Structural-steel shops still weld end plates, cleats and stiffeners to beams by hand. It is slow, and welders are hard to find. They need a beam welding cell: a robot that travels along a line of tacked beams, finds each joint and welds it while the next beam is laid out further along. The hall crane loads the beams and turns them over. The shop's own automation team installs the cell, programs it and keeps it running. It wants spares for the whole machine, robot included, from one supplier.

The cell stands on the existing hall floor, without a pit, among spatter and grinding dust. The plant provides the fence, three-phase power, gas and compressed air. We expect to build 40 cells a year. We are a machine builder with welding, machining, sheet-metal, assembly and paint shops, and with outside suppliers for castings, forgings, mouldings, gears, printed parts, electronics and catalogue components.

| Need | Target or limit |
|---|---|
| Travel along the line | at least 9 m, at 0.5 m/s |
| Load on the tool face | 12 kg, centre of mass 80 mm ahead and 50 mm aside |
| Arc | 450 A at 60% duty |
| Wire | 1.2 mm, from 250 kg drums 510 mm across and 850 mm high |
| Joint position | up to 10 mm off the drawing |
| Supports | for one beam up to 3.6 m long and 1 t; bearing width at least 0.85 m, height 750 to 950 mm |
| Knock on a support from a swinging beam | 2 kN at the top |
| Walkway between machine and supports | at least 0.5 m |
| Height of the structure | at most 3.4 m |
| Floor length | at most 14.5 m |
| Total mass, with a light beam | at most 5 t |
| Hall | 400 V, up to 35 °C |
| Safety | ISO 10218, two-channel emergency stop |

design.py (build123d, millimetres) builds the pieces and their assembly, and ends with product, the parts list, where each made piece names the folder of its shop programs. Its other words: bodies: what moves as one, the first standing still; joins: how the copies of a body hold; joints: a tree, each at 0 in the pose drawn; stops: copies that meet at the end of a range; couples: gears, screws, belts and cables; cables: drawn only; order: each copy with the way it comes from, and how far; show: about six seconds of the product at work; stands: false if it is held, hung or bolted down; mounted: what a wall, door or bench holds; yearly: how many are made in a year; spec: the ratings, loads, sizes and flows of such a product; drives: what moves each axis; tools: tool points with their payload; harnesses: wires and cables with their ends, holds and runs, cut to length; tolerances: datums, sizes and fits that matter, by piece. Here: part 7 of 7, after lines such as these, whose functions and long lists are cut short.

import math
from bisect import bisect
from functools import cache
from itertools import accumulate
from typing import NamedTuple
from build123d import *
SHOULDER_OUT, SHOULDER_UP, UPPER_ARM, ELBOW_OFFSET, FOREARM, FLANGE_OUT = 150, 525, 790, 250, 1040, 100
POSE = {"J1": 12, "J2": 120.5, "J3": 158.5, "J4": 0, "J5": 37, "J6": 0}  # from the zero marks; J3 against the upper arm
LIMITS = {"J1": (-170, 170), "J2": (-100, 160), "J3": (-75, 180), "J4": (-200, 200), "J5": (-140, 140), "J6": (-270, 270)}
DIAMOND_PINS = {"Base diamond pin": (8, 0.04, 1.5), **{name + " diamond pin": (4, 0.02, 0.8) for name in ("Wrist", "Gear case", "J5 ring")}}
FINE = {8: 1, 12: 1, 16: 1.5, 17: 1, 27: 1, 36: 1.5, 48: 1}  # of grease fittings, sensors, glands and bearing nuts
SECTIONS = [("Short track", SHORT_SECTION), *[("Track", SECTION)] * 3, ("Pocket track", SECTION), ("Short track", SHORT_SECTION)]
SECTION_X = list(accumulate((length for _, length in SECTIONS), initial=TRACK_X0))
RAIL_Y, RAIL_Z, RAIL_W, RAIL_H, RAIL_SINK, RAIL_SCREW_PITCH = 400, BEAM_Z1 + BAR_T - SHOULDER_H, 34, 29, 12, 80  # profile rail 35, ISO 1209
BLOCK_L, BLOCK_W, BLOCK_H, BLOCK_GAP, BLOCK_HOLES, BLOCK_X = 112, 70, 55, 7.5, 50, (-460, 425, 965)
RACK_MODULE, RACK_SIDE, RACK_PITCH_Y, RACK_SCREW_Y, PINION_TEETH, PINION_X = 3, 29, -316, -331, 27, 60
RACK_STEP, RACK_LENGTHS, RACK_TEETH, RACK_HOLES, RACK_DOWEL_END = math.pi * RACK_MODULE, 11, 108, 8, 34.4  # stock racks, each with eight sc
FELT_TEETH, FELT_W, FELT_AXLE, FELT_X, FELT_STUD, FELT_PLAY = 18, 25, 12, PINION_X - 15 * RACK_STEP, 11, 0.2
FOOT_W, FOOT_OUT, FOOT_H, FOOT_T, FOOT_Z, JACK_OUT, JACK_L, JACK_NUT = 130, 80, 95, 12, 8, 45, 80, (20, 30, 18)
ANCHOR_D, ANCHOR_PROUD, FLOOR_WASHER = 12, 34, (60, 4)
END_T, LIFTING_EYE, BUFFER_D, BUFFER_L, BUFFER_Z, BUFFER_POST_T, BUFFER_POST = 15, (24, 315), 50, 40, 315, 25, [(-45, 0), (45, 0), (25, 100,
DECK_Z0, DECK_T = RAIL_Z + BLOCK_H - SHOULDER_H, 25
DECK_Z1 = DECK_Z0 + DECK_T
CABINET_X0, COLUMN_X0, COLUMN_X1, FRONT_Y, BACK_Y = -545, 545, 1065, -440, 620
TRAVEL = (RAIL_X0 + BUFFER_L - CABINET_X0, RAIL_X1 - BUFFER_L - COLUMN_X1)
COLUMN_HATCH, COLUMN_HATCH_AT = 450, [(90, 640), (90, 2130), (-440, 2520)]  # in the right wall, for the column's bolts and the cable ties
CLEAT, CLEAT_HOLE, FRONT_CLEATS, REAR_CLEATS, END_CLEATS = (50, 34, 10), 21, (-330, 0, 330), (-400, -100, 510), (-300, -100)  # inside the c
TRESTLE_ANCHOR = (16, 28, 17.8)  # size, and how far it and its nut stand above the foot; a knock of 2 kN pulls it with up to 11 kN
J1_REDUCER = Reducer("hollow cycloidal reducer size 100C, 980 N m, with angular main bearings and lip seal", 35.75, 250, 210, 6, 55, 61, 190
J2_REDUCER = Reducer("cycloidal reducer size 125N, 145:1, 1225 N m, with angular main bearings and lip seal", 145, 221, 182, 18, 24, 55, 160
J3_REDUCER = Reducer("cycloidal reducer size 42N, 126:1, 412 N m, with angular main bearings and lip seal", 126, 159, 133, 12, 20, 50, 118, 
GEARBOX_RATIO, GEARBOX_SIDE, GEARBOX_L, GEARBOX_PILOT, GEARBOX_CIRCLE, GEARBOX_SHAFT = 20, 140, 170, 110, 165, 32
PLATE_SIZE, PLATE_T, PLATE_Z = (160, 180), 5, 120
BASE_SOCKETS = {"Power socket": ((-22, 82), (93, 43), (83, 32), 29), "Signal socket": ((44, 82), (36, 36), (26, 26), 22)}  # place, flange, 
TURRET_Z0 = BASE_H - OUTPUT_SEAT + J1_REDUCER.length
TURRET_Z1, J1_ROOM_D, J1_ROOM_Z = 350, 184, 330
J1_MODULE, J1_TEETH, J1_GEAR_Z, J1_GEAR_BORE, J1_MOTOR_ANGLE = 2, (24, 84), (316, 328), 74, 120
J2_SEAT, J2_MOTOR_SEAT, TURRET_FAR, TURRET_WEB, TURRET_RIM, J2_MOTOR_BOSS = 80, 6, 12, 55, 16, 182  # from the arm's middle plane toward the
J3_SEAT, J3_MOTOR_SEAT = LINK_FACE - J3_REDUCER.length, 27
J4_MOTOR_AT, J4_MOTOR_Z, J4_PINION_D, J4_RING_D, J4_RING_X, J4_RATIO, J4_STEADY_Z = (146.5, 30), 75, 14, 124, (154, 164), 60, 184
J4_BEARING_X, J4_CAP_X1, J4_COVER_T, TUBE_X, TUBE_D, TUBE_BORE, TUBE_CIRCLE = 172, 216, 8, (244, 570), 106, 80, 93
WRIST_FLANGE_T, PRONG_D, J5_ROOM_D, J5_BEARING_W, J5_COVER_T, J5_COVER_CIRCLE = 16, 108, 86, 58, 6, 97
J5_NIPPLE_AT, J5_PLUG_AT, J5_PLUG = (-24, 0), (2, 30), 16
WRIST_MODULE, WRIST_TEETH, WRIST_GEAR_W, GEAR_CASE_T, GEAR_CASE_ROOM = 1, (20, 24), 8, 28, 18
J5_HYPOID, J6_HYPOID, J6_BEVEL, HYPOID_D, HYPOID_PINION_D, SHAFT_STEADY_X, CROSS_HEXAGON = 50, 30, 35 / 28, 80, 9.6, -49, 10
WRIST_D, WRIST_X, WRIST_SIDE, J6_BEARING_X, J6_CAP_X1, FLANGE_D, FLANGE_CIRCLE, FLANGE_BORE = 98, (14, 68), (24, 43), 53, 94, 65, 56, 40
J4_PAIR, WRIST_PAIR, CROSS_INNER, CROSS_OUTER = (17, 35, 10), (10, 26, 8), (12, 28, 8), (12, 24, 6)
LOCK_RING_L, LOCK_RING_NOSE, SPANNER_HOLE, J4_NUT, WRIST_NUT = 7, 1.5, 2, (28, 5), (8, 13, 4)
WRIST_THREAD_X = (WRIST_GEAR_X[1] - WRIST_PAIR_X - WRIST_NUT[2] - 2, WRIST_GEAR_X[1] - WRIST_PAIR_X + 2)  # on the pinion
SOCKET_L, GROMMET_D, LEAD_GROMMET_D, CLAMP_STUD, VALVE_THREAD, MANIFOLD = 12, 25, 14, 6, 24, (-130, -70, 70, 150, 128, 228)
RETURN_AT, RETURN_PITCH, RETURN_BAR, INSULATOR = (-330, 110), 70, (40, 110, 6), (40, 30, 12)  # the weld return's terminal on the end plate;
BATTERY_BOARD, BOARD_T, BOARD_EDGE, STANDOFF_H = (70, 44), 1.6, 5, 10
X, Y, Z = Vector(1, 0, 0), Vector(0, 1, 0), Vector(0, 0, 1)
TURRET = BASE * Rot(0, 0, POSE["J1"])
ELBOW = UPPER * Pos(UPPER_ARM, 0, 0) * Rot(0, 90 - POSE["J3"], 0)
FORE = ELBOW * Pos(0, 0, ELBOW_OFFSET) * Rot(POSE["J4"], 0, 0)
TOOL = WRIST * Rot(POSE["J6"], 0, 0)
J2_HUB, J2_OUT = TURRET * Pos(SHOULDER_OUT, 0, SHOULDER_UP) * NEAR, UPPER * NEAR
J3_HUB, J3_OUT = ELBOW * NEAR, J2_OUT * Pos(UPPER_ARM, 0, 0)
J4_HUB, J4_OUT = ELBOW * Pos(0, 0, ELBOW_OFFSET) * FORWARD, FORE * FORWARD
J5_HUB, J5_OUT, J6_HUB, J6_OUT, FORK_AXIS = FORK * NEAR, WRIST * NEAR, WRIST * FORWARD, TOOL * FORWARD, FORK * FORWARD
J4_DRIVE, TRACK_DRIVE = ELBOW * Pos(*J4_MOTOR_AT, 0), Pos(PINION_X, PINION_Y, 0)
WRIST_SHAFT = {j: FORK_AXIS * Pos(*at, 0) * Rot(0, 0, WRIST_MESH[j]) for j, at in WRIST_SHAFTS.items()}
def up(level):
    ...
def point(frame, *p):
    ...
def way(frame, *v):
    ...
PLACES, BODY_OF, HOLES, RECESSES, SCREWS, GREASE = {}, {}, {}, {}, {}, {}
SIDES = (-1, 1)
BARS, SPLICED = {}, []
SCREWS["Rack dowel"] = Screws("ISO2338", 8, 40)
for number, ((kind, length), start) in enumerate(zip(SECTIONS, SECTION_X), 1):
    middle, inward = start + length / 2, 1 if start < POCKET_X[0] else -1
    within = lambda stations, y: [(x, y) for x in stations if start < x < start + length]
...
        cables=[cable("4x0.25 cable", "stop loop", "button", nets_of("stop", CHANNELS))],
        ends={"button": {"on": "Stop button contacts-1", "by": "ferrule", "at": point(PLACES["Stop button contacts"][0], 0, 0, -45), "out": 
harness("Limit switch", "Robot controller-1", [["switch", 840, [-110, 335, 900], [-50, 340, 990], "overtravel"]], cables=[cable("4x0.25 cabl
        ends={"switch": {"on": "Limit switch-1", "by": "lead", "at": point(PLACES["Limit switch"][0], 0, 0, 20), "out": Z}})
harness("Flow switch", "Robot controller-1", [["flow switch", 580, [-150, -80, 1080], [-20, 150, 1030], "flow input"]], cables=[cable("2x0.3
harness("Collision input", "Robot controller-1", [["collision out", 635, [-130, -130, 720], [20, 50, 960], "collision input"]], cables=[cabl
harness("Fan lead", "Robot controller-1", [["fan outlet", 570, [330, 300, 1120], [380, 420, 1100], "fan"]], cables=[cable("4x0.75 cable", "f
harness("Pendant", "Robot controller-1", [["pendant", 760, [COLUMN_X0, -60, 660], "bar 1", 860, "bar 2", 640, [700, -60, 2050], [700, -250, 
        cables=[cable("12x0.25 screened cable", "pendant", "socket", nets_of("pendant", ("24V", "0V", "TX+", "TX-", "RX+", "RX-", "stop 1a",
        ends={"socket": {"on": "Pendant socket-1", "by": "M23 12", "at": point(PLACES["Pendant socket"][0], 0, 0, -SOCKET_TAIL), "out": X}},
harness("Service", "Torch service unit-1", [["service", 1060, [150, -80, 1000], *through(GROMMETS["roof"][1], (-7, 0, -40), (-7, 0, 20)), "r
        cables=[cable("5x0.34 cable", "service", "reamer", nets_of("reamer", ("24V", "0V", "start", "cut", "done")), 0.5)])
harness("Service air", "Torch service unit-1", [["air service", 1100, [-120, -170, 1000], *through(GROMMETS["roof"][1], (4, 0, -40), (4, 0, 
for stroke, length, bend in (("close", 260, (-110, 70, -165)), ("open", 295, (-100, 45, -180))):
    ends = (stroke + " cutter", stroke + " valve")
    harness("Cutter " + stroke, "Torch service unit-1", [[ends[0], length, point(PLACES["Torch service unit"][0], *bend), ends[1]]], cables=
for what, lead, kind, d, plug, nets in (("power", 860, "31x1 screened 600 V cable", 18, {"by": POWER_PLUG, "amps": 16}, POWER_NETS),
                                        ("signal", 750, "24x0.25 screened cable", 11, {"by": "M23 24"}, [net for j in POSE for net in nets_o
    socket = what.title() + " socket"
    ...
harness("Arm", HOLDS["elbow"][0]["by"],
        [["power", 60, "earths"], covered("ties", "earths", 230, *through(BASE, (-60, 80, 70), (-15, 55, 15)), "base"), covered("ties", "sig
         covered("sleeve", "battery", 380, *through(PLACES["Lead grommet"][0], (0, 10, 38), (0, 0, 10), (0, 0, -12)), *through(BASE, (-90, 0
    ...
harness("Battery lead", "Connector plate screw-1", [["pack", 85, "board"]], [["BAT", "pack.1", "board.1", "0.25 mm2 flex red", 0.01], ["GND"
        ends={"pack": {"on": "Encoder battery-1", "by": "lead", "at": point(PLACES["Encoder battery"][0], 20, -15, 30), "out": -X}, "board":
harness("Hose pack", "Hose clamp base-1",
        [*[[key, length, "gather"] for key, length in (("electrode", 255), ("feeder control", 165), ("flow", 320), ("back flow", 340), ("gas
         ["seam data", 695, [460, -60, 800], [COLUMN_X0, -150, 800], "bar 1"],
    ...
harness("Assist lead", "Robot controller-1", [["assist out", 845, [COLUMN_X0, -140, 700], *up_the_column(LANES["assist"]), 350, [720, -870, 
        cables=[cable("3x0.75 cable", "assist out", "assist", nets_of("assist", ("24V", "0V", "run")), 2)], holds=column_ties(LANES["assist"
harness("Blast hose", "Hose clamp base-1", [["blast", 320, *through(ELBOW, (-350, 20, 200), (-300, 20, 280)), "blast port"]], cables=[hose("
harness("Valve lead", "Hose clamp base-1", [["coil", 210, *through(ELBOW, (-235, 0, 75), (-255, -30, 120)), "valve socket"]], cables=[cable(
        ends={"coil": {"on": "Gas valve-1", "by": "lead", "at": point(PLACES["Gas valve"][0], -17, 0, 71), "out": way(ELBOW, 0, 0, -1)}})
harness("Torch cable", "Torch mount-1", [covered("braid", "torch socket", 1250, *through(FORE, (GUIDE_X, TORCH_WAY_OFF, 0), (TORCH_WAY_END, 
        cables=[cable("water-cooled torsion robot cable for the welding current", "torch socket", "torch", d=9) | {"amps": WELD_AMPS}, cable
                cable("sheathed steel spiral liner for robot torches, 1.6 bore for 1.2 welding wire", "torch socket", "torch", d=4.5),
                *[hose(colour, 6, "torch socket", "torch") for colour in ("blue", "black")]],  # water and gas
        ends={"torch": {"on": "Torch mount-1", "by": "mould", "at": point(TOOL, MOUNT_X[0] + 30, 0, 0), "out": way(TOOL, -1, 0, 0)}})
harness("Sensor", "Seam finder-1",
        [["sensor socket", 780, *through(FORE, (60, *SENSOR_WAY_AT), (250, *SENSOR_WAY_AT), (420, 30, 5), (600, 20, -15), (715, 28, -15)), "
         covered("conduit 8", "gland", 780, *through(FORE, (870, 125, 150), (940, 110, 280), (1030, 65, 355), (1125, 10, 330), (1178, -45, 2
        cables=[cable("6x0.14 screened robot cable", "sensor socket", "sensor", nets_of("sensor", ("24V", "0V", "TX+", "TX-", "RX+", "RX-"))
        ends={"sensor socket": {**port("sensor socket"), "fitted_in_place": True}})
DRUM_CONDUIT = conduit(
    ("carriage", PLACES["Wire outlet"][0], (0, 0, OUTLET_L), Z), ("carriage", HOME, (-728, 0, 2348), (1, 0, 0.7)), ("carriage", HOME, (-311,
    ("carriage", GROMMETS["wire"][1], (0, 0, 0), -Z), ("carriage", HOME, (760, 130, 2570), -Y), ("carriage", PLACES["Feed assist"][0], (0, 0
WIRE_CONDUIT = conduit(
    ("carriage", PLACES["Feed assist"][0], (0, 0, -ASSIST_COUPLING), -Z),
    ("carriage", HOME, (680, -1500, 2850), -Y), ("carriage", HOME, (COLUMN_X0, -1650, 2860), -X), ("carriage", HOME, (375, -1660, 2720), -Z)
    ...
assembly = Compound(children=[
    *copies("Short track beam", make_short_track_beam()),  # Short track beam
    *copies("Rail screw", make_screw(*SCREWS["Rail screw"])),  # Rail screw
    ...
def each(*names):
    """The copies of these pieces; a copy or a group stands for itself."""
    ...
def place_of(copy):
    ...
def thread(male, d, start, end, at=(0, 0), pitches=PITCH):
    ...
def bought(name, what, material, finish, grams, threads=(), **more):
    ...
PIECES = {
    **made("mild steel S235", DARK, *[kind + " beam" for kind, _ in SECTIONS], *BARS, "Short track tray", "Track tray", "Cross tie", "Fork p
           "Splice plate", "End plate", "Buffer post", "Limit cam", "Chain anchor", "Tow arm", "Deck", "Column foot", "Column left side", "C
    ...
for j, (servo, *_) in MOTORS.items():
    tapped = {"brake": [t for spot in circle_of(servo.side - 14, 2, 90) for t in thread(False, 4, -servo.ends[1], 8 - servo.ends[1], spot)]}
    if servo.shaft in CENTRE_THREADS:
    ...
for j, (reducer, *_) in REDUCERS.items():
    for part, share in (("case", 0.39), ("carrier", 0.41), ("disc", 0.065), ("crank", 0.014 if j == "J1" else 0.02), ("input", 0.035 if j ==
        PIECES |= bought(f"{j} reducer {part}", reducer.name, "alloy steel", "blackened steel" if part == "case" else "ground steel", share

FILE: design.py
for piece, (what, inside, outside, width, *_) in BEARINGS.items():
    for part, share in (("outer", 0.65), ("inner", 0.35)):
        PIECES |= bought(f"{piece} {part} ring", what, "bearing steel", "ground steel", share * 0.005 * (outside**2 - inside**2) * width)
for piece, (shaft, outside, width, *_) in NEEDLES.items():
    PIECES |= bought(piece, f"drawn cup needle bearing HK{shaft}{width}", "bearing steel", "ground steel", 0.0043 * (outside**2 - shaft**2) * width)
for piece, (shaft, outside, t, *_) in SHIMS.items():
    PIECES |= bought(piece, f"shim ring {shaft} x {outside} x {t}, from a set in steps of 0.02", "steel", "ground steel", 0.006 * (outside**2 - shaft**2) * t)
for piece, (shaft, outside, width, *_) in SEALS.items():
    PIECES |= bought(piece, f"rotary shaft seal {shaft} x {outside} x {width}, NBR", "rubber NBR", "black rubber", 0.0016 * (outside**2 - shaft**2) * width)
for piece, ((a0, a1, b0, b1), t, _) in LINERS.items():
    length = 2 * (a1 - a0 + b1 - b0)
    PIECES |= bought(piece, f"rubber grommet strip for {t} mm plate, {length} long", "rubber", "black rubber", 0.0024 * (t + 20) * length)
for piece, (d, stand) in CLAMPS.items():
    PIECES |= bought(piece, f"rubber-lined cable clamp {d} mm on an M6 stud, {stand} high", "steel", "blackened steel", 20 + d + (2 if stand > 40 else 0.8) * stand, thread(True, 6, 0, -CLAMP_STUD))
GUIDE, GEARBOX = "profile rail 35, 12 m in three butt-jointed lengths, with three carriages of 49.5 kN", "planetary gearbox 140, 20:1, 400 N m"
TORCH, FEED, STOP = "robot welding torch 500 A, water-cooled, 22 degree neck, on a collision mount with NC switch", "four-roll robot wire feeder 40 V", "emergency stop button 22 mm with 2 NC contacts, for thick walls"
for entry in (
    ("Guide rail", GUIDE, "bearing steel", "ground steel", 75600),
    ("Guide block", GUIDE, "bearing steel", "ground steel", 1450),
    ("Rack", "ground rack module 3, 29 x 29, in eleven lengths of 1017.9, induction hardened", "steel C45", "steel", 64000),
    ("Jack screw", "hollow levelling screw M20 for an M12 anchor", "steel", "zinc steel", 175, thread(True, JACK_NUT[0], 0, FLOOR_WASHER[1] - JACK_L)),
    ("Floor washer", "plate washer 13.5 x 60 x 4", "steel", "zinc steel", 84),
    ("Floor anchor", "wedge anchor bolt M12 x 205 with washer and nut", "steel", "zinc steel", 135, thread(True, ANCHOR_D, ANCHOR_PROUD, -JACK_L)),  # the mass of what stands above the floor
    ("Trestle anchor", "wedge anchor bolt M16 x 145 with washer and nut, permitted pull 11 kN in cracked C20/25 concrete", "steel", "zinc steel", 115, thread(True, *TRESTLE_ANCHOR)),  # the mass of what stands above the floor
    ("Track gearbox case", GEARBOX, "steel", "grey paint", 10500),
    ("Track gearbox output", GEARBOX, "steel", "steel", 5000),
    ("Track gearbox input", GEARBOX, "steel", "steel", 500),
    ("J4 hypoid pinion", "hypoid reducer gear set 60:1, ring 124", "hardened steel", "ground steel", 180, thread(True, J4_PAIR[0], *J4_THREAD_Z, pitches=FINE)),
    ("J4 pinion nut", "slotted lock nut KM3, M17 x 1", "steel", "steel", 13, thread(False, J4_PAIR[0], 0, J4_NUT[1], pitches=FINE)),
    ("J4 hypoid ring", "hypoid reducer gear set 60:1, ring 124", "hardened steel", "ground steel", 760),
    ("J5 hypoid pinion", "hypoid reducer gear set 50:1, ring 80", "hardened steel", "ground steel", 130, thread(True, WRIST_NUT[0], *WRIST_THREAD_X, pitches=FINE)),
    ("J5 hypoid ring", "hypoid reducer gear set 50:1, ring 80", "hardened steel", "ground steel", 280),
    ("J6 hypoid pinion", "hypoid reducer gear set 30:1, ring 80", "hardened steel", "ground steel", 130, thread(True, WRIST_NUT[0], *WRIST_THREAD_X, pitches=FINE)),
    ("J6 hypoid ring", "hypoid reducer gear set 30:1, ring 80", "hardened steel", "ground steel", 330),
    ("J6 bevel pinion", "spiral bevel reducer gear set 28:35", "hardened steel", "ground steel", 190),
    ("J6 bevel ring", "spiral bevel reducer gear set 28:35", "hardened steel", "ground steel", 280),
    ("J6 key", "parallel key DIN 6885 A 5 x 5 x 14", "steel C45", "steel", 2.5),
    ("Buffer", "polyurethane buffer 50 x 40 with M10 stud", "rubber", "black rubber", 120, thread(True, 10, 0, -END_T)),
    ("Limit switch", "inductive safety limit switch M12 x 1, non-flush, 4 mm range, 24 V, two channels, NC, with lead", "brass", "nickel", 40, thread(True, 12, 0, -DECK_T - 5, pitches=FINE)),
    ("Rack lubricator", "automatic lubricator 125 ml, M16 x 1.5", "PA6", "orange plastic", 330, thread(True, 16, 0, -FELT_STUD, pitches=FINE)),
    ("Felt pinion axle", "felt lubricating pinion module 3, 18 teeth, on its axle", "steel", "steel", 110, thread(True, 16, 0, FELT_STUD, pitches=FINE)),
    ("Felt pinion", "felt lubricating pinion module 3, 18 teeth, on its axle", "felt", "grey plastic", 20),
    ("Robot controller", "seven-axis robot controller 400 V 7.5 kVA with main breaker, servo amplifiers, brake outputs, contactors, two-channel safety inputs and 24 V supply", "steel", "light grey paint", 110000),
    ("Welding source", "pulsed MIG welding source 400 V, 450 A at 60% duty, with breaker", "steel", "#8a1420 paint", 70000),
    ("Water cooler", "torch water cooler 400 V 1.5 kW with flow switch", "steel", "#8a1420 paint", 35000),
    ("Cabinet fan", "filter fan 400 V 90 W, 700 m3/h, for a 292 cut-out, with finger guard", "ABS", "light grey plastic", 3600),
    ("Wire drum", "fibre drum with 250 kg of 1.2 mm welding wire", "card", "#a98353 paint", 258000),
    ("Drum cone", "pay-off hood for a 510 drum, with outlet", "PC", "#343a40 plastic", 2200),
    ("Wire outlet", "pay-off hood for a 510 drum, with outlet", "aluminium", "#3c3a44 paint", 700),
    ("Drum strap", "ratchet strap 50 mm with end plates", "fabric", "#d8a514 plastic", 900),
    ("Torch service unit", "pneumatic torch reamer with sprayer and wire cutter, 24 V", "steel", "#55585f paint", 19000),
    ("Pendant socket", "flange socket for the teach pendant, with cap", "zinc", "nickel", 140),
    ("Power socket", "heavy-duty bulkhead socket size 10B, IP65: a 20-pole module of 500 V AC, 6 kV impulse, 16 A, a 12-pole module of 250 V, and earth", "aluminium", "grey paint", 230),
    ("Column shim", "slotted machinery shim 75 x 75 x 2, from a set in steps of 0.05", "steel", "steel", 70),
    ("Pad shim", "shim ring 13.5 x 37 x 2, from a set in steps of 0.02", "steel", "ground steel", 14.6),
    ("Flange liner", "plain polymer bush 36 x 40 x 30", "PA6", "black plastic", 8),
    ("Feed assist", "wire feed assist 24 V 40 W: two rolls on a torque motor, push set from 10 to 60 N", "aluminium", "black paint", 2800),
    ("Signal socket", "circular bulkhead socket M23, 24 poles", "zinc", "nickel", 60),
    ("Stop button", STOP, "PA6", "red plastic", 45),
    ("Stop button contacts", STOP, "PA6", "black plastic", 35),
    ("Battery board standoff", "brass board post M3 x 10 with a short stud", "brass", "brass", 2, thread(True, 3, 0, -PLATE_T) + thread(False, 3, STANDOFF_H, 3)),
    ("Encoder battery", "6 V lithium back-up battery pack in a holder, with leads", "ABS", "black plastic", 130),
    ("Hose post", "spacer sleeve 14 x 33 for M6", "aluminium", "black paint", 11),
    ("Guard sleeve", "flanged compression limiter sleeve 9 x 8 for M6", "steel", "zinc steel", 3),
    ("Grommet", "flanged rubber bush for a 25 hole", "rubber", "black rubber", 4),
    ("Lead grommet", "flanged rubber bush for a 14 hole", "rubber", "black rubber", 2),
    ("Pipe bush", "flanged rubber bush for a 52 hole", "rubber", "black rubber", 8),
    ("Sensor gland", "conduit gland M16 x 1.5", "PA6", "black plastic", 7, thread(True, 16, 0, -14, pitches=FINE)),
    ("Eye bolt", "eye bolt M10, 230 kg", "steel", "zinc steel", 110, thread(True, 10, 0, -14)),
    ("Grease nipple", "grease nipple M8 x 1, straight", "steel", "blackened steel", 6, thread(True, 8, 0, -5.5, pitches=FINE)),
    ("Grease plug", "screw plug M8 x 1 with sealing ring", "steel", "blackened steel", 5, thread(True, 8, 0, -8, pitches=FINE)),
    ("Wrist grease plug", "screw plug M16 x 1.5 with sealing ring", "steel", "blackened steel", 17, thread(True, J5_PLUG, 0, -8, pitches=FINE)),
    ("Wire feeder", FEED, "PA6-GF30", "#7c0f1a paint", 2600),
    ("Feeder drive", FEED, "aluminium", "aluminium", 3400),
    ("Gas valve", "solenoid valve 24 V for the air blast, on a nipple", "brass", "brass", 350, thread(True, 12, 0, -VALVE_THREAD)),
    ("Torch mount", TORCH, "aluminium", "black plastic", 1500),
    ("Torch neck", TORCH, "copper", "black rubber", 300),
    ("Torch nozzle", TORCH, "copper", "nickel", 90),
    ("Contact tip", TORCH, "copper", "copper", 40),
    ("Seam finder", "laser seam finder 24 V", "aluminium", "#b9692c paint", 250),
    ("Return clamp", "G-clamp earth terminal 600 A", "brass", "#6b625c paint", 1100),
    ("Return insulator", "polyester stand-off insulator 1000 V, 30 high, with M12 stud and insert", "bakelite", "#8a2a1c plastic", 85, thread(True, 12, 0, -INSULATOR[2])),
    ("Insulating disc", "insulating flange of the torch mount, glass laminate", "FR4", "black plastic", 25),
    ("Insulating bush", "insulating shoulder bush for M4, 6 x 6.5", "PPS-GF40", "black plastic", 0.3),
):
    PIECES |= bought(*entry)
for piece, (d, play, _) in DIAMOND_PINS.items():
    PIECES |= bought(piece, f"diamond locating pin with collar, head {d - play:g}, shank {d} n6, {3 * d} long", "hardened steel", "ground steel", {4: 1, 8: 8}[d])
for piece, grams in (("Energy chain", 27000), ("Chain end", 170)):
    PIECES |= bought(piece, "energy chain 56 x 150, R 200, 11 m, side-mounted", "PA6-GF30", "black plastic", grams)
PIECES |= bought("Work beam", "the customer's tacked steel beam", "mild steel S235", "#45343a paint", 172000, prop=True)

BODIES = {"frame": []}
for copy, link in BODY_OF.items():
    BODIES.setdefault(link, []).append(copy)


def joined(how, names, *hosts):
    """Joins each copy to the nearest copy of the hosts."""
    return [[copy, min(each(*hosts), key=lambda host: (place_of(host).position - place_of(copy).position).length), how] for copy in each(*names)]


def put(names, toward=(0, 0, 1), travel=300):
    return {"put": each(*([names] if isinstance(names, str) else names)), "from": toward, "travel": travel}


def led(names, *path):
    return {"put": each(*([names] if isinstance(names, str) else names)), "path": path}


def drive_in(*names, then=()):
    """Screws and other threaded pieces, each along its own axis; then: the rest of their way, from there outward."""
    steps = {}
    for copy in each(*names):
        name, axis = copy.rpartition("-")[0], way(place_of(copy), 0, 0, 1)
        steps.setdefault((name, *(round(v, 3) + 0.0 for v in axis)), led([], axis * (SCREWS[name].length + 10 if name in SCREWS else 90), *then))["put"].append(copy)
    return list(steps.values())


def through_hatch(copy, first):
    """A piece that is passed into the column by its lowest hatch."""
    start, (y, level) = place_of(copy).position, COLUMN_HATCH_AT[0]
    spots = [start, free := start + first, Vector(free.X, free.Y, level), Vector(COLUMN_MID, y, level), Vector(COLUMN_X1 + 200, y, level)]
    return led(copy, *(b - a for a, b in zip(spots, spots[1:])))


def group(name, first, *steps):
    return {"group": name, "steps": [{"put": each(*([first] if isinstance(first, str) else first))}, *steps]}


def rings(name, number=1):
    return [f"{name} {part} ring-{number}" for part in ("outer", "inner")]


def motor(j):
    return [f"{j} motor {part}" for part in ("stator", "rotor", "brake", "encoder")]


def motor_in(j, *on_shaft):
    """A motor takes its gear on the bench, and is then screwed on."""
    shaft = way(MOTORS[j][2], 0, 0, 1)
    return [group(j + " motor", motor(j), put(on_shaft[0], shaft, 60), *on_shaft[1:]), put(f"@{j} motor", -shaft, 350), *drive_in(j + " motor screw")]


def reducer_in(j):
    return [put([f"{j} reducer {part}" for part in ("case", "carrier", "disc", "crank")], way(REDUCERS[j][1], 0, 0, 1), 200), *drive_in(j + " case screw")]


def clamps_on(*hosts):
    return drive_in(*[hold["by"] for hold, host in HOLDS.values() if host in hosts and "by" in hold])


JOINS, ORDER = [], []
for number, ((kind, length), start) in enumerate(zip(SECTIONS, SECTION_X), 1):  # MAG fillet welds throughout
    here = lambda *names, side=0: [c for c in each(*names) if 0 < point(place_of(c), -1, 0, 0).X - start < length and place_of(c).position.Y * side >= 0]
    beams, ties, bars, ends = here(kind + " beam"), here("Cross tie"), here(*BARS), {1: ["End plate-2"], len(SECTIONS): ["End plate-1"]}.get(number, [])
    steps = [put(ties), put(bars), *[put(here("Foot", "Fork pocket", side=s), Y * s) for s in SIDES], put(here("Splice plate")), put(ends, X * (1 if number > 1 else -1)), put(here("Limit cam", "Buffer post"))]
    ORDER += [group(f"section {number}", beams, *[step for step in steps if step["put"]]), put(f"@section {number}", X)]
    JOINS += [[a, b, "weld"] for a in ties + ends for b in beams] + joined("weld", bars + here("Foot", "Fork pocket", "Splice plate"), *beams)
    JOINS += joined("weld", here("Limit cam", "Buffer post"), *bars)
JOINS += joined("weld", ["Chain anchor"], "Track tray")
JOINS += joined("weld", ["Trestle leg"], "Trestle foot") + joined("weld", ["Trestle leg", "Trestle cap"], "Trestle top")
COLUMN_SKINS = ["Column foot", "Diaphragm", "Bulkhead", "Lifting rib", "Column front", "Column waist", "Column back", "Column belly", "Column nape", "Hood crown", "Hood front"]
JOINS += joined("weld", COLUMN_SKINS + ["Hood rear"], "Column left side") + joined("weld", COLUMN_SKINS, "Column right side")
JOINS += joined("weld", ["Tie plate"], "Diaphragm", "Bulkhead") + joined("weld", ["Lifting lug", "Lifting rib"], "Column nape")
JOINS += joined("weld", ["Pad flange", "Hood crown", "Hood throat"], "Hood front") + joined("weld", ["Pad flange", "Hood crown"], "Hood rear")
JOINS += joined("weld", ["Pad flange", "Hood crown", "Hood front"], "Hood nose")
# The hood's floor and the throat's end are welded from above, with fillets of 4; the crown then closes the box, and is butt-welded to the nape
JOINS += joined("weld", ["Pad flange", "Hood front", "Hood rear", "Hood throat", "Column left side"], "Hood floor") + joined("weld", ["Hood throat"], "Pad flange")
JOINS += joined("weld", ["Hood crown"], "Column nape") + joined("weld", ["Hood front"], "Column belly")
CLEAT_WALLS = ["Cabinet front"] * len(FRONT_CLEATS) + ["Cabinet rear"] * len(REAR_CLEATS) + ["Cabinet end"] * len(END_CLEATS)
JOINS += [[cleat, wall, "weld"] for cleat, wall in zip(each("Cabinet cleat"), each(*CLEAT_WALLS))]
JOINS += joined("weld", ["Cabinet front", "Cabinet rear", "Cabinet roof", "Cradle side", "Cradle flange", "Drum shelf", "Drum saddle"], "Cabinet end")
JOINS += joined("weld", ["Cabinet front", "Service post"], "Cabinet roof") + joined("weld", ["Cradle side"], "Drum shelf") + joined("weld", ["Cradle flange"], "Cradle side")
JOINS += [[rib, wall, "weld"] for rib in each("Roof rib") for wall in each("Cabinet roof", "Cabinet front", "Cabinet rear")]
# The return clamp is drawn tight by its own screw, which is one piece with it here
JOINS += [["Wire drum-1", "Drum shelf-1", "rests"], ["Drum cone-1", "Wire drum-1", "rests"], *[["Work beam-1", top, "rests"] for top in each("Trestle top")], ["Return clamp-1", "Trestle top-1", "clamp"]]
JOINS += [[bush, wall + "-1", "press"] for bush, (wall, *_) in zip(each("Grommet"), GROMMETS.values())]
JOINS += joined("press", ["Lead grommet"], "Connector plate") + joined("press", ["Pipe bush"], "Cable pipe") + joined("press", ["Flange liner"], "Tool flange") + joined("press", LINERS, "End plate", "Deck", "Column left side")
JOINS += joined("press", ["Base dowel", "Base diamond pin"], "Base") + joined("press", ["J5 ring dowel", "J5 ring diamond pin"], "J5 spindle")  # dowels are m6 in H7, drawn at the nominal size
JOINS += joined("press", ["Wrist diamond pin", "Gear case diamond pin"], "Wrist body")
JOINS += joined("press", ["Splice dowel"], "Splice plate") + joined("press", ["Rack dowel"], "Rack") + joined("press", ["Column dowel"], "Deck")
JOINS += [[piece + "-1", seal[-1] + "-1", "press"] for piece, seal in (SEALS | NEEDLES).items()]
JOINS += joined("press", ["Track gearbox input"], "Track motor rotor")  # its keyed hub is slit and clamped
JOINS += joined("press", ["J1 gear bearing outer ring"], "Turret") + joined("press", ["Bevel pinion bearing outer ring", "Cross shaft bearing outer ring"], "J5 spindle")
for piece, shaft in (("J1 gear bearing", "J1 reducer input"), ("J4 pinion bearing", "J4 hypoid pinion"), ("Bevel pinion bearing", "J6 bevel pinion"), ("Cross shaft bearing", "J6 bevel pinion"),
                     *[(j + " rear bearing", j + " hypoid pinion") for j in WRIST_SHAFT]):
    JOINS += joined("press", [piece + " inner ring"], shaft)
JOINS += [["J1 stop pin-1", "Base-1", "press"], ["J1 stop pin-2", "Turret-1", "press"]]

UNDER_BLOCKS = [c for c in each("Rail screw") if any(abs(place_of(c).position.X - x) < BLOCK_L / 2 + 20 for x in BLOCK_X)]
TOP_HATCH = (Y * 170, Z * -150, X * 700)  # from the bulkhead out of the column
SIDE, RISE, AHEAD, OUT = way(J2_HUB, 0, 0, 1), way(ELBOW, 0, 0, 1), way(J4_HUB, 0, 0, 1), way(J6_HUB, 0, 0, 1)
ORDER += [
    *[put([c for c in each("Floor washer") if place_of(c).position.Y * s > 0], Y * s, 100) for s in SIDES], put("Jack nut", Z, 100), *drive_in("Splice screw", "Jack screw", "Splice dowel"),
    put("Floor anchor"), put(["Short track tray", "Track tray"]), *drive_in("Tray screw"), put("Chain anchor"),
    *[put([f"Guide rail-{k + 1}", *each("Guide block")[3 * k:3 * k + 3]]) for k in range(2)], *drive_in(*[c for c in each("Rail screw") if c not in UNDER_BLOCKS]),
    drive_in(*UNDER_BLOCKS)[0] | {"aside": {runner: X * 2 * BLOCK_L for runner in each("Guide block")}}, put("Rack"), *drive_in("Rack screw", "Rack dowel", "Buffer", "Earth bolt-1", *each("Return insulator")[:2]),
    put("Return bar-1", X, 50), *drive_in(*each("Return bolt")[:2]),
    put("Inlet grommet", X, 50), put(["Energy chain", "Chain end"]), *drive_in("Chain anchor chain screw"), *clamps_on("Chain anchor"),
    # Carriage
    group("carriage", "Deck", put(["Tow arm", "Pinion guard", "Deck grommet"], -Z), put(["Felt pinion axle", "Felt pinion"], -Z, 80), put("Guard sleeve", -Z, 80), *drive_in("Tow arm screw", "Pinion guard screw", HOLDS["tow"][0]["by"])),
    put("@carriage"), *drive_in("Block screw", "Limit switch", "Rack lubricator"), *drive_in("Tow arm chain screw"),
    group("track drive", ["Track gearbox case", "Track gearbox output", "Track gearbox input"], put("Track pinion", -Z), *drive_in("Track pinion set screw"), put(motor("Track")), *drive_in("Track motor screw")),
    put("@track drive"), *drive_in("Gearbox screw", each("Earth bolt")[-1], HOLDS["deck"][0]["by"], *each("Return insulator")[2:]), put("Return bar-2"), *drive_in(*each("Return bolt")[2:]),
    group("cabinet", "Cabinet end", put("Cabinet front", -Y), put("Cabinet rear", Y), put("Cabinet cleat", -Z), put("Roof rib"), put("Cabinet roof"), put("Service post"), put("Drum saddle", -X),
          put("Cradle side", -X), put("Cradle flange", -X, 800), put("Drum shelf", -X, 800)),
    put("@cabinet", Z, 600), *drive_in("Cabinet screw", then=[Z * 500, X * 1200]), put("Column shim"),
    group("column", "Column left side", put("Column foot", X, 100), put(["Diaphragm", "Bulkhead", "Lifting rib"], X, 100), put("Tie plate", X, 600), put("Column right side", X), put("Column front", -Y), put("Column waist", -Y), put("Column belly", -Y, 1600),
          put("Column back", Y), put("Column nape"), put("Lifting lug"), put("Hood front", -Y), put("Hood nose", -Y), put("Hood rear", -X), put("Hood throat", -Z), put("Pad flange", -Z), put("Hood floor"), put("Hood crown"),
          put("Pad shim", -Z), put("Arm pad", -Z), *drive_in("Pad screw"), put("Door grommet", -X, 50), led("Port grommet", X * -30, Y * 35, Z * -500)),
    put("@column", X, 600), *[through_hatch(bolt, Z * 60) for bolt in each("Column dowel", "Column bolt")], *drive_in("Grommet"),
    put("Stop button", X, 100), through_hatch("Stop button contacts-1", X * -200), led("Feed assist", *TOP_HATCH), *drive_in("Feed assist screw", then=TOP_HATCH),
    led("Welding source", Z * 60, X * 30, Y * 800), *drive_in(*each("Unit screw")[4:]), led("Water cooler", Y * 800), *drive_in("Cooler screw"),
    led("Robot controller", Z * 60, X * -30, Y * 800), *drive_in(*each("Unit screw")[:4], then=[Z * 60, Y * 800]),
    put("Socket plate", -X), *drive_in("Socket plate screw"), put("Pendant socket", -X), *drive_in("Pendant socket screw"),
    # Wrist
    group("tool flange", "Tool flange", put("Flange liner", -OUT, 50), put(rings("J6 bearing"), -OUT, 100), put("Bevel ring shim", -OUT, 100), put("J6 key", way(J6_OUT, 1, 0, 0), 30), put("J6 bevel ring", -OUT, 100), put("J6 nut", -OUT, 40)),
    group("cross shaft", "J5 spindle", put(rings("Bevel pinion bearing"), -SIDE, 30), put("Bevel pinion shim", -SIDE, 30), put("J6 bevel pinion", -SIDE, 100), put("Cross shaft spacer", SIDE, 60),
          put(rings("Cross shaft bearing"), SIDE, 60), put("J6 ring shim", SIDE, 60)),
    group("hand", "Wrist housing", put("J6 rear seal", OUT, 100), put("@cross shaft", SIDE, 60), *drive_in("J5 spindle screw"), put("@tool flange", OUT, 100), put("J6 cap", OUT, 60),
          *drive_in("J6 cap screw", *GREASE["Wrist housing"]), put("J6 front seal", OUT, 40)),
    *[group(j + " shaft", j + " hypoid pinion", put(j + " pinion shim", -AHEAD, 60), *[put(rings(j + " rear bearing", k), -AHEAD, 60) for k in (2, 1)]) for j in WRIST_SHAFT],
    group("J5 cover", "J5 cover", put("Cover needle bearing", -SIDE, 30), *drive_in(*GREASE["J5 cover"])),
    group("wrist", "Wrist body", put(["J5 needle bearing", "J6 needle bearing"], -AHEAD), put("J5 seal", -SIDE, 150), put(rings("J5 bearing"), SIDE, 80), put("J5 retainer", SIDE, 80), *drive_in("J5 retainer screw"),
          put("@hand", -SIDE, 200), put(["J5 ring dowel", "J5 ring diamond pin", "J5 ring shim"], SIDE, 80), put("J5 hypoid ring", SIDE, 80), *drive_in("J5 ring screw"), put("@J5 shaft", -AHEAD), put("@J6 shaft", -AHEAD),
          put("Wrist lock ring", -AHEAD, 40), put("Wrist gear", -AHEAD, 40), put("Wrist gear nut", -AHEAD, 20), put("J6 hypoid ring", SIDE, 80), *drive_in("J6 ring screw"),
          put("@J5 cover", SIDE, 40), *drive_in("J5 cover screw"), put(["Gear case dowel", "Gear case diamond pin", "Wrist dowel", "Wrist diamond pin"], -AHEAD, 60), put("Wrist gear case", -AHEAD, 60), *drive_in("Gear case screw"),
          *[step for k, j in enumerate(WRIST_SHAFT, 1) for step in motor_in(j, f"Wrist pinion-{k}", *drive_in(f"Wrist pinion set screw-{k}"))]),
    group("forearm", "Forearm tube", put("Spindle dowel", -AHEAD, 20), put("J4 spindle", -AHEAD, 40), *drive_in("Spindle screw"), put("Tube dowel", AHEAD, 20), put("Forearm", AHEAD, 40), *drive_in("Tube screw", "Sensor gland"),
          led([HOLDS[key][0]["by"] for key in ("forearm", "sensor lead")], way(FORE, 0, 0, 1) * 12, SIDE * 200), put("@wrist", AHEAD), *drive_in("Wrist body screw")),
    # Elbow
    group("J4 shaft", "J4 hypoid pinion", put("J4 pinion shim", RISE, 150), *[put(rings("J4 pinion bearing", k), RISE, 150) for k in (1, 2)], put("J4 pinion nut", RISE, 150)),
    group("elbow", "Elbow housing", put(rings("J4 bearing", 1), AHEAD, 60), put(rings("J4 bearing", 2), AHEAD, 60), put("J4 cap", AHEAD, 40), *drive_in("J4 cap screw", "Load point screw", "Clip point screw", "Barrel screw"), put("J4 front seal", AHEAD, 40),
          put("@forearm", AHEAD), put("J4 ring shim", -AHEAD), put("J4 hypoid ring", -AHEAD), *drive_in("J4 ring screw"),
          put("J4 needle bearing", -RISE, 350), put("@J4 shaft", -RISE, 400), put("J4 lock ring", -RISE), put(motor("J4"), -RISE, 350), *drive_in("J4 motor screw"),
          group("J4 cover", "J4 cover", put("J4 rear seal", AHEAD, 30)), put("@J4 cover", -AHEAD), put("Feeder bracket", -AHEAD), *drive_in("J4 cover screw", *GREASE["Elbow housing"]),
          put("J4 cable guide", -AHEAD, 600), *drive_in("Cable guide screw"), *clamps_on("Feeder bracket"),
          put(["Wire feeder", "Feeder drive"], -AHEAD), *drive_in("Feeder screw", "Gas valve"), *reducer_in("J3"), *motor_in("J3", "J3 reducer input", *drive_in("J3 input screw"))),
    # Arm
    group("centre gear", "J1 reducer input", put("J1 gear", -Z, 60), *drive_in("J1 gear screw"), put(rings("J1 gear bearing"), -Z, 30)),
    group("base", "Base", put("J1 stop pin-1", -Z, 60)),
    group("arm", "Turret", put(["J1 seal", "J1 stop pin-2"]), put("@centre gear"), *reducer_in("J1"), put("Cable pipe"), put("Pipe bush-1", -Z, 20), put("Pipe bush-2", Z, 20), put("@base"), *drive_in("J1 output screw"),
          group("cable bracket", "Cable bracket", *clamps_on("Cable bracket")), put("@cable bracket"), *drive_in("Cable bracket screw", then=[Z * 250]), *clamps_on("Turret"),
          *motor_in("J1", "J1 pinion", *drive_in("J1 pinion set screw")), *reducer_in("J2"), *motor_in("J2", "J2 reducer input", *drive_in("J2 input screw")), *drive_in("Eye bolt", *GREASE["Turret"]),
          led("Dress plate", Z * -5, SIDE * 300), *drive_in("Dress plate screw"), *clamps_on("Dress plate"), put("J1 mark plate", SIDE, 30), *drive_in("Mark plate screw"),
          put("Upper arm", SIDE), *drive_in("J2 output screw"), put("@elbow", -SIDE), *drive_in("J3 output screw", *GREASE["Upper arm"]), put(["Base dowel", "Base diamond pin"], Z, 40),
          *clamps_on("Elbow housing"),
          group("connector plate", "Connector plate", put(BASE_SOCKETS, X, 60), *drive_in("Base socket screw", "Lead grommet", "Battery board standoff"), put("Battery board", X, 60), *drive_in("Battery board screw")),
          put("@connector plate", X, 100), *drive_in("Connector plate screw"),
          group("battery box", "Battery box", put("Encoder battery", -X, 100), *drive_in("Battery screw")), put("@battery box", X, 40), *drive_in("Battery box screw", then=[X * 90]),
          *[step for j in ("J1", "J2", "J3", "J4") for step in (put(j + " motor cover", way(MOTORS[j][2], 0, 0, -1)), *drive_in(j + " motor cover screw"))],
          put("Forearm lid", SIDE, 80), *drive_in("Lid screw"), put("Cable duct", SIDE, 80), *drive_in("Duct screw")),
    put("@arm", -Z), *[step for s in SIDES for step in drive_in(*each("Base bolt")[(s + 1) // 2::2], then=[Y * 150 * s])],
    # Hoses and tools
    put("Hose post", SIDE, 80), put("Hose bracket", SIDE, 80), *drive_in("Hose bracket screw"),
    *clamps_on("Hose bracket", "Hood rear"), put("Hose clamp base", SIDE, 80), put("Hose clamp cap", SIDE, 80), *drive_in("Hose clamp screw"),
    put("Flange dowel", OUT, 30), group("adapter", "Torch adapter", put("Sensor bar", OUT, 30), *drive_in("Sensor bar screw")), put("@adapter", OUT, 40), *drive_in("Flange screw"),
    put("Insulating disc", OUT), put(["Torch mount", "Torch neck", "Torch nozzle", "Contact tip"], OUT), put("Insulating bush", OUT, 20), *drive_in("Torch screw"), *clamps_on("Torch mount"), put("Seam finder", SIDE, 80), put("Spatter shield", SIDE, 80), *drive_in("Sensor screw"),
    put("Torch service unit"), *drive_in("Service unit screw"),
    put("Wire drum", -X, 800), put("Drum strap", -X, 800), *drive_in("Strap screw"), put(["Drum cone", "Wire outlet"]),
    put(["Upper hatch", "Lower hatch", "Louvre panel"], -Y), put("Column hatch", X),
    group("door", "Rear door", put("Cabinet fan", Y), *drive_in("Fan screw")), put("@door", Y), *drive_in("Hatch screw", "Column hatch screw", "Belly screw", "Door screw"),
    # Trestles and work
    *[step for k in (1, 2) for pair in [slice(2 * k - 2, 2 * k)] for step in (
        group(f"trestle {k}", f"Trestle top-{k}", put(each("Trestle leg")[pair], -Z), put(each("Trestle foot")[pair], -Z), *[put(cap, way(place_of(cap), 0, 0, 1)) for cap in each("Trestle cap")[pair]]),
        put(f"@trestle {k}", -Y, 1200))],
    put("Trestle anchor"), led("Work beam", Z * 15, Y * -1500), put("Return clamp", -X),
]


def hinge(name, on, moves, frame, sense=1):
    limits = {"range": [limit - POSE[name] for limit in LIMITS[name]]} if name in LIMITS else {}
    return {"name": name, "type": "hinge", "on": on, "moves": moves, "at": frame.position, "axis": way(frame, 0, 0, sense), **limits}


def couple(follows, drive, ratio, follower, driver, unit=True):
    return {"follows": follows, "drive": drive, "ratio": ratio, "between": [each(follower)[0], each(driver)[0]], **({"unit": True} if unit else {})}


def drive(joint, j, rated, peak, speed, **more):
    return {"joint": joint, "by": [j + " motor stator-1", j + " motor rotor-1"], "rated": rated, "peak": peak, "speed": speed, "brake": True, **more}


def pose(seconds, track, *angles, **more):
    return {"move": {"track": track, **{j: angle - POSE[j] for j, angle in zip(POSE, angles)}}, "seconds": seconds, **more}


product = {
    "name": "Beam welding robot",
    "yearly": 40,
    "pieces": PIECES,
    "bodies": BODIES,
    "joins": JOINS,
    "tolerances": {"together": [["Splice plate", "Track beam"], ["Splice plate", "Short track beam"], ["Column foot", "Deck"]]},
    # The ranges are the arm's own. The controller's zones, which keep it off the column and the torch's fittings off the forearm, are left out
    "joints": [
        {"name": "track", "type": "slide", "on": "frame", "moves": "carriage", "at": [0, -RAIL_Y, RAIL_Z + RAIL_H / 2], "axis": X, "range": TRAVEL},
        hinge("J1", "carriage", "turret", TURRET * up(TURRET_Z0 - 30)),
        hinge("J2", "turret", "upper arm", J2_HUB * up(J2_SEAT + 20), -1),
        hinge("J3", "upper arm", "elbow", J3_HUB * up(J3_SEAT + 20)),
        hinge("J4", "elbow", "forearm", J4_HUB * up(J4_BEARING_X + 16)),
        hinge("J5", "forearm", "wrist", J5_HUB * up(J5_BEARING_W + 5)),
        hinge("J6", "wrist", "flange", J6_HUB * up(J6_BEARING_X + 6)),
        hinge("track pinion", "carriage", "track pinion", TRACK_DRIVE * up(DECK_Z1)),
        hinge("felt pinion", "carriage", "felt pinion", PLACES["Felt pinion"][0] * up(FELT_W / 2)),
        hinge("J1 centre gear", "turret", "J1 centre gear", TURRET * up(J1_ROOM_Z)),
        hinge("J6 cross shaft", "wrist", "J6 cross shaft", J5_OUT * up(J5_BEARING_W)),
        *[hinge(j + " shaft", "forearm", j + " shaft", frame * up(SHAFT_STEADY_X)) for j, frame in WRIST_SHAFT.items()],
        *[hinge(j + " rotor", BODY_OF[j + " motor stator-1"], j + " rotor", frame) for j, (_, _, frame, _) in MOTORS.items()],
    ],
    "stops": [{"joint": "track", "at": TRAVEL[0], "between": ["Cabinet end-1", "Buffer-3"]}, {"joint": "track", "at": TRAVEL[1], "between": ["Deck-1", "Buffer-1"]}],

    "couples": [
        couple("track pinion", "track", -360 / (RACK_STEP * PINION_TEETH), "Track pinion", "Rack", unit=False),
        couple("felt pinion", "track", -360 / (RACK_STEP * FELT_TEETH), "Felt pinion", "Rack", unit=False),
        couple("Track rotor", "track pinion", -GEARBOX_RATIO, "Track gearbox input", "Track gearbox output"),
        couple("J1 centre gear", "J1", J1_REDUCER.ratio, "J1 reducer input", "J1 reducer crank"),
        couple("J1 rotor", "J1 centre gear", J1_TEETH[1] / J1_TEETH[0], "J1 pinion", "J1 gear", unit=False),
        couple("J2 rotor", "J2", -J2_REDUCER.ratio, "J2 reducer input", "J2 reducer crank"),
        couple("J3 rotor", "J3", -J3_REDUCER.ratio, "J3 reducer input", "J3 reducer crank"),
        couple("J4 rotor", "J4", J4_RATIO, "J4 hypoid pinion", "J4 hypoid ring"),
        couple("J5 shaft", "J5", J5_HYPOID, "J5 hypoid pinion", "J5 hypoid ring"),
        couple("J6 cross shaft", "J6", -J6_BEVEL, "J6 bevel pinion", "J6 bevel ring"),
        couple("J6 shaft", "J6 cross shaft", J6_HYPOID, "J6 hypoid pinion", "J6 hypoid ring"),  # it turns with J5 as well
        *[couple(j + " rotor", j + " shaft", -WRIST_TEETH[1] / WRIST_TEETH[0], f"Wrist pinion-{k}", f"Wrist gear-{k}", unit=False) for k, j in enumerate(WRIST_SHAFT, 1)],
    ],
    "drives": [drive("track", "Track", 3000, 7000, 500), drive("J1", "J1", 980, 2450, 200), drive("J2", "J2", 1225, 3060, 175), drive("J3", "J3", 412, 1030, 190),
               drive("J4", "J4", 52, 140, 430), drive("J5", "J5", 27, 75, 430), drive("J6", "J6", 20, 55, 630, **{"with": "J5"})],
    "tools": [{"on": "Tool flange-1", "at": point(TOOL, FLANGE_OUT, 0, 0), "payload_kg": 12}],
    "harnesses": HARNESSES,
    # Rails: 3 x 400 V, 11 A to the controller and 32 A to the welding source, both through the chain. The controller makes the drives' 560 V link,
    #   24 V 10 A for brakes, signals and the feed assist, and 5 V for the encoders; a 6 V battery in the base keeps the arm's encoders counting. The source gives
    #   up to 450 A to the arc, 40 V 5 A to the feeder, 24 V to its valve and the seam finder, and 400 V 3 A to the cooler.
    # J1 to J6: amplifier and brake outputs 1 to 6 over "Robot power", encoder inputs 1 to 6 over "Robot signal", and from the base on through "Arm".
    # Track motor and brake: amplifier 7 over "Track power"; its encoder: input 7 over "Track signal".
    # The controller's two-channel safety inputs drop the drives' contactors, set the brakes and inhibit the arc over "Weld bus". They take the stop button over "Stop button",
    #   the pendant's stop and enabling switches over "Pendant", the hall's guard and the fixed station's stop over "Supply", and the track's switch over "Limit switch".
    #   An overtravel is released from the pendant, at teaching speed. Both mains cables come from one lockable isolator at the hall's station, outside the fence.
    # Collision switch of the torch mount: "Torch cable", feeder, "Hose pack", source, "Collision input"; it stops all axes. Flow switch of the cooler: "Flow switch"; it ends the arc.
    # Feeder, blast valve and the seam finder's supply: the control cable of "Hose pack", then "Valve lead" and "Sensor". Seam data: "Sensor", then the screened pairs of "Hose pack" to the controller.
    # Feed assist: "Assist lead". Reamer: "Service", and 400 l/min of air at 5.6 bar through hoses of 9 bore. Cabinet fan: the controller's fused outlet, over "Fan lead".
    # Protective earth: "Cabinet earth", "Track earth", and a core to each motor.
    # Welding current, insulated from arm and track: source, "Hose pack", feeder, "Torch cable", arc, beam, trestle, return clamp, "Weld return", the track's return bar, "Supply", the deck's, "Work lead", source.
    "cables": [DRUM_CONDUIT, WIRE_CONDUIT],
    "order": ORDER,
    "show": [pose(1, 400, 2.5, 81, 122, -28, 116, 34), pose(0.4, 400, 8.1, 77.6, 126.3, -33, 108.1, 32.4),
             pose(0.9, 400, 8.8, 68.1, 114.3, -31.4, 108.1, 39, steady=True),
             pose(0.4, 400, 2.5, 81, 122, -28, 116, 34), pose(0.5, 550, 0, 115, 150, -15, 90, -100), pose(0.6, 800, 18, 118, 162, -2, 83, -245), pose(0.4, 800, 23, 112.1, 170.4, -6.2, 68.2, -245),
             pose(0.9, 800, 28.6, 111.3, 166.9, -10.2, 69.1, -245, steady=True),
             pose(0.3, 800, 24, 118, 162, -7, 80, -245), pose(1.7, 0, *POSE.values())],
    "stands": False,
    "mounted": each("Floor washer", "Floor anchor", "Trestle foot", "Trestle anchor"),  # the hall's guard fence is left out
    "spec": {"grams": 4_250_000, "volts": 400},  # an estimate: arm 250 kg, the rest of what moves 1.7 t, track 160 kg a metre, trestles and beam 0.25 t
}
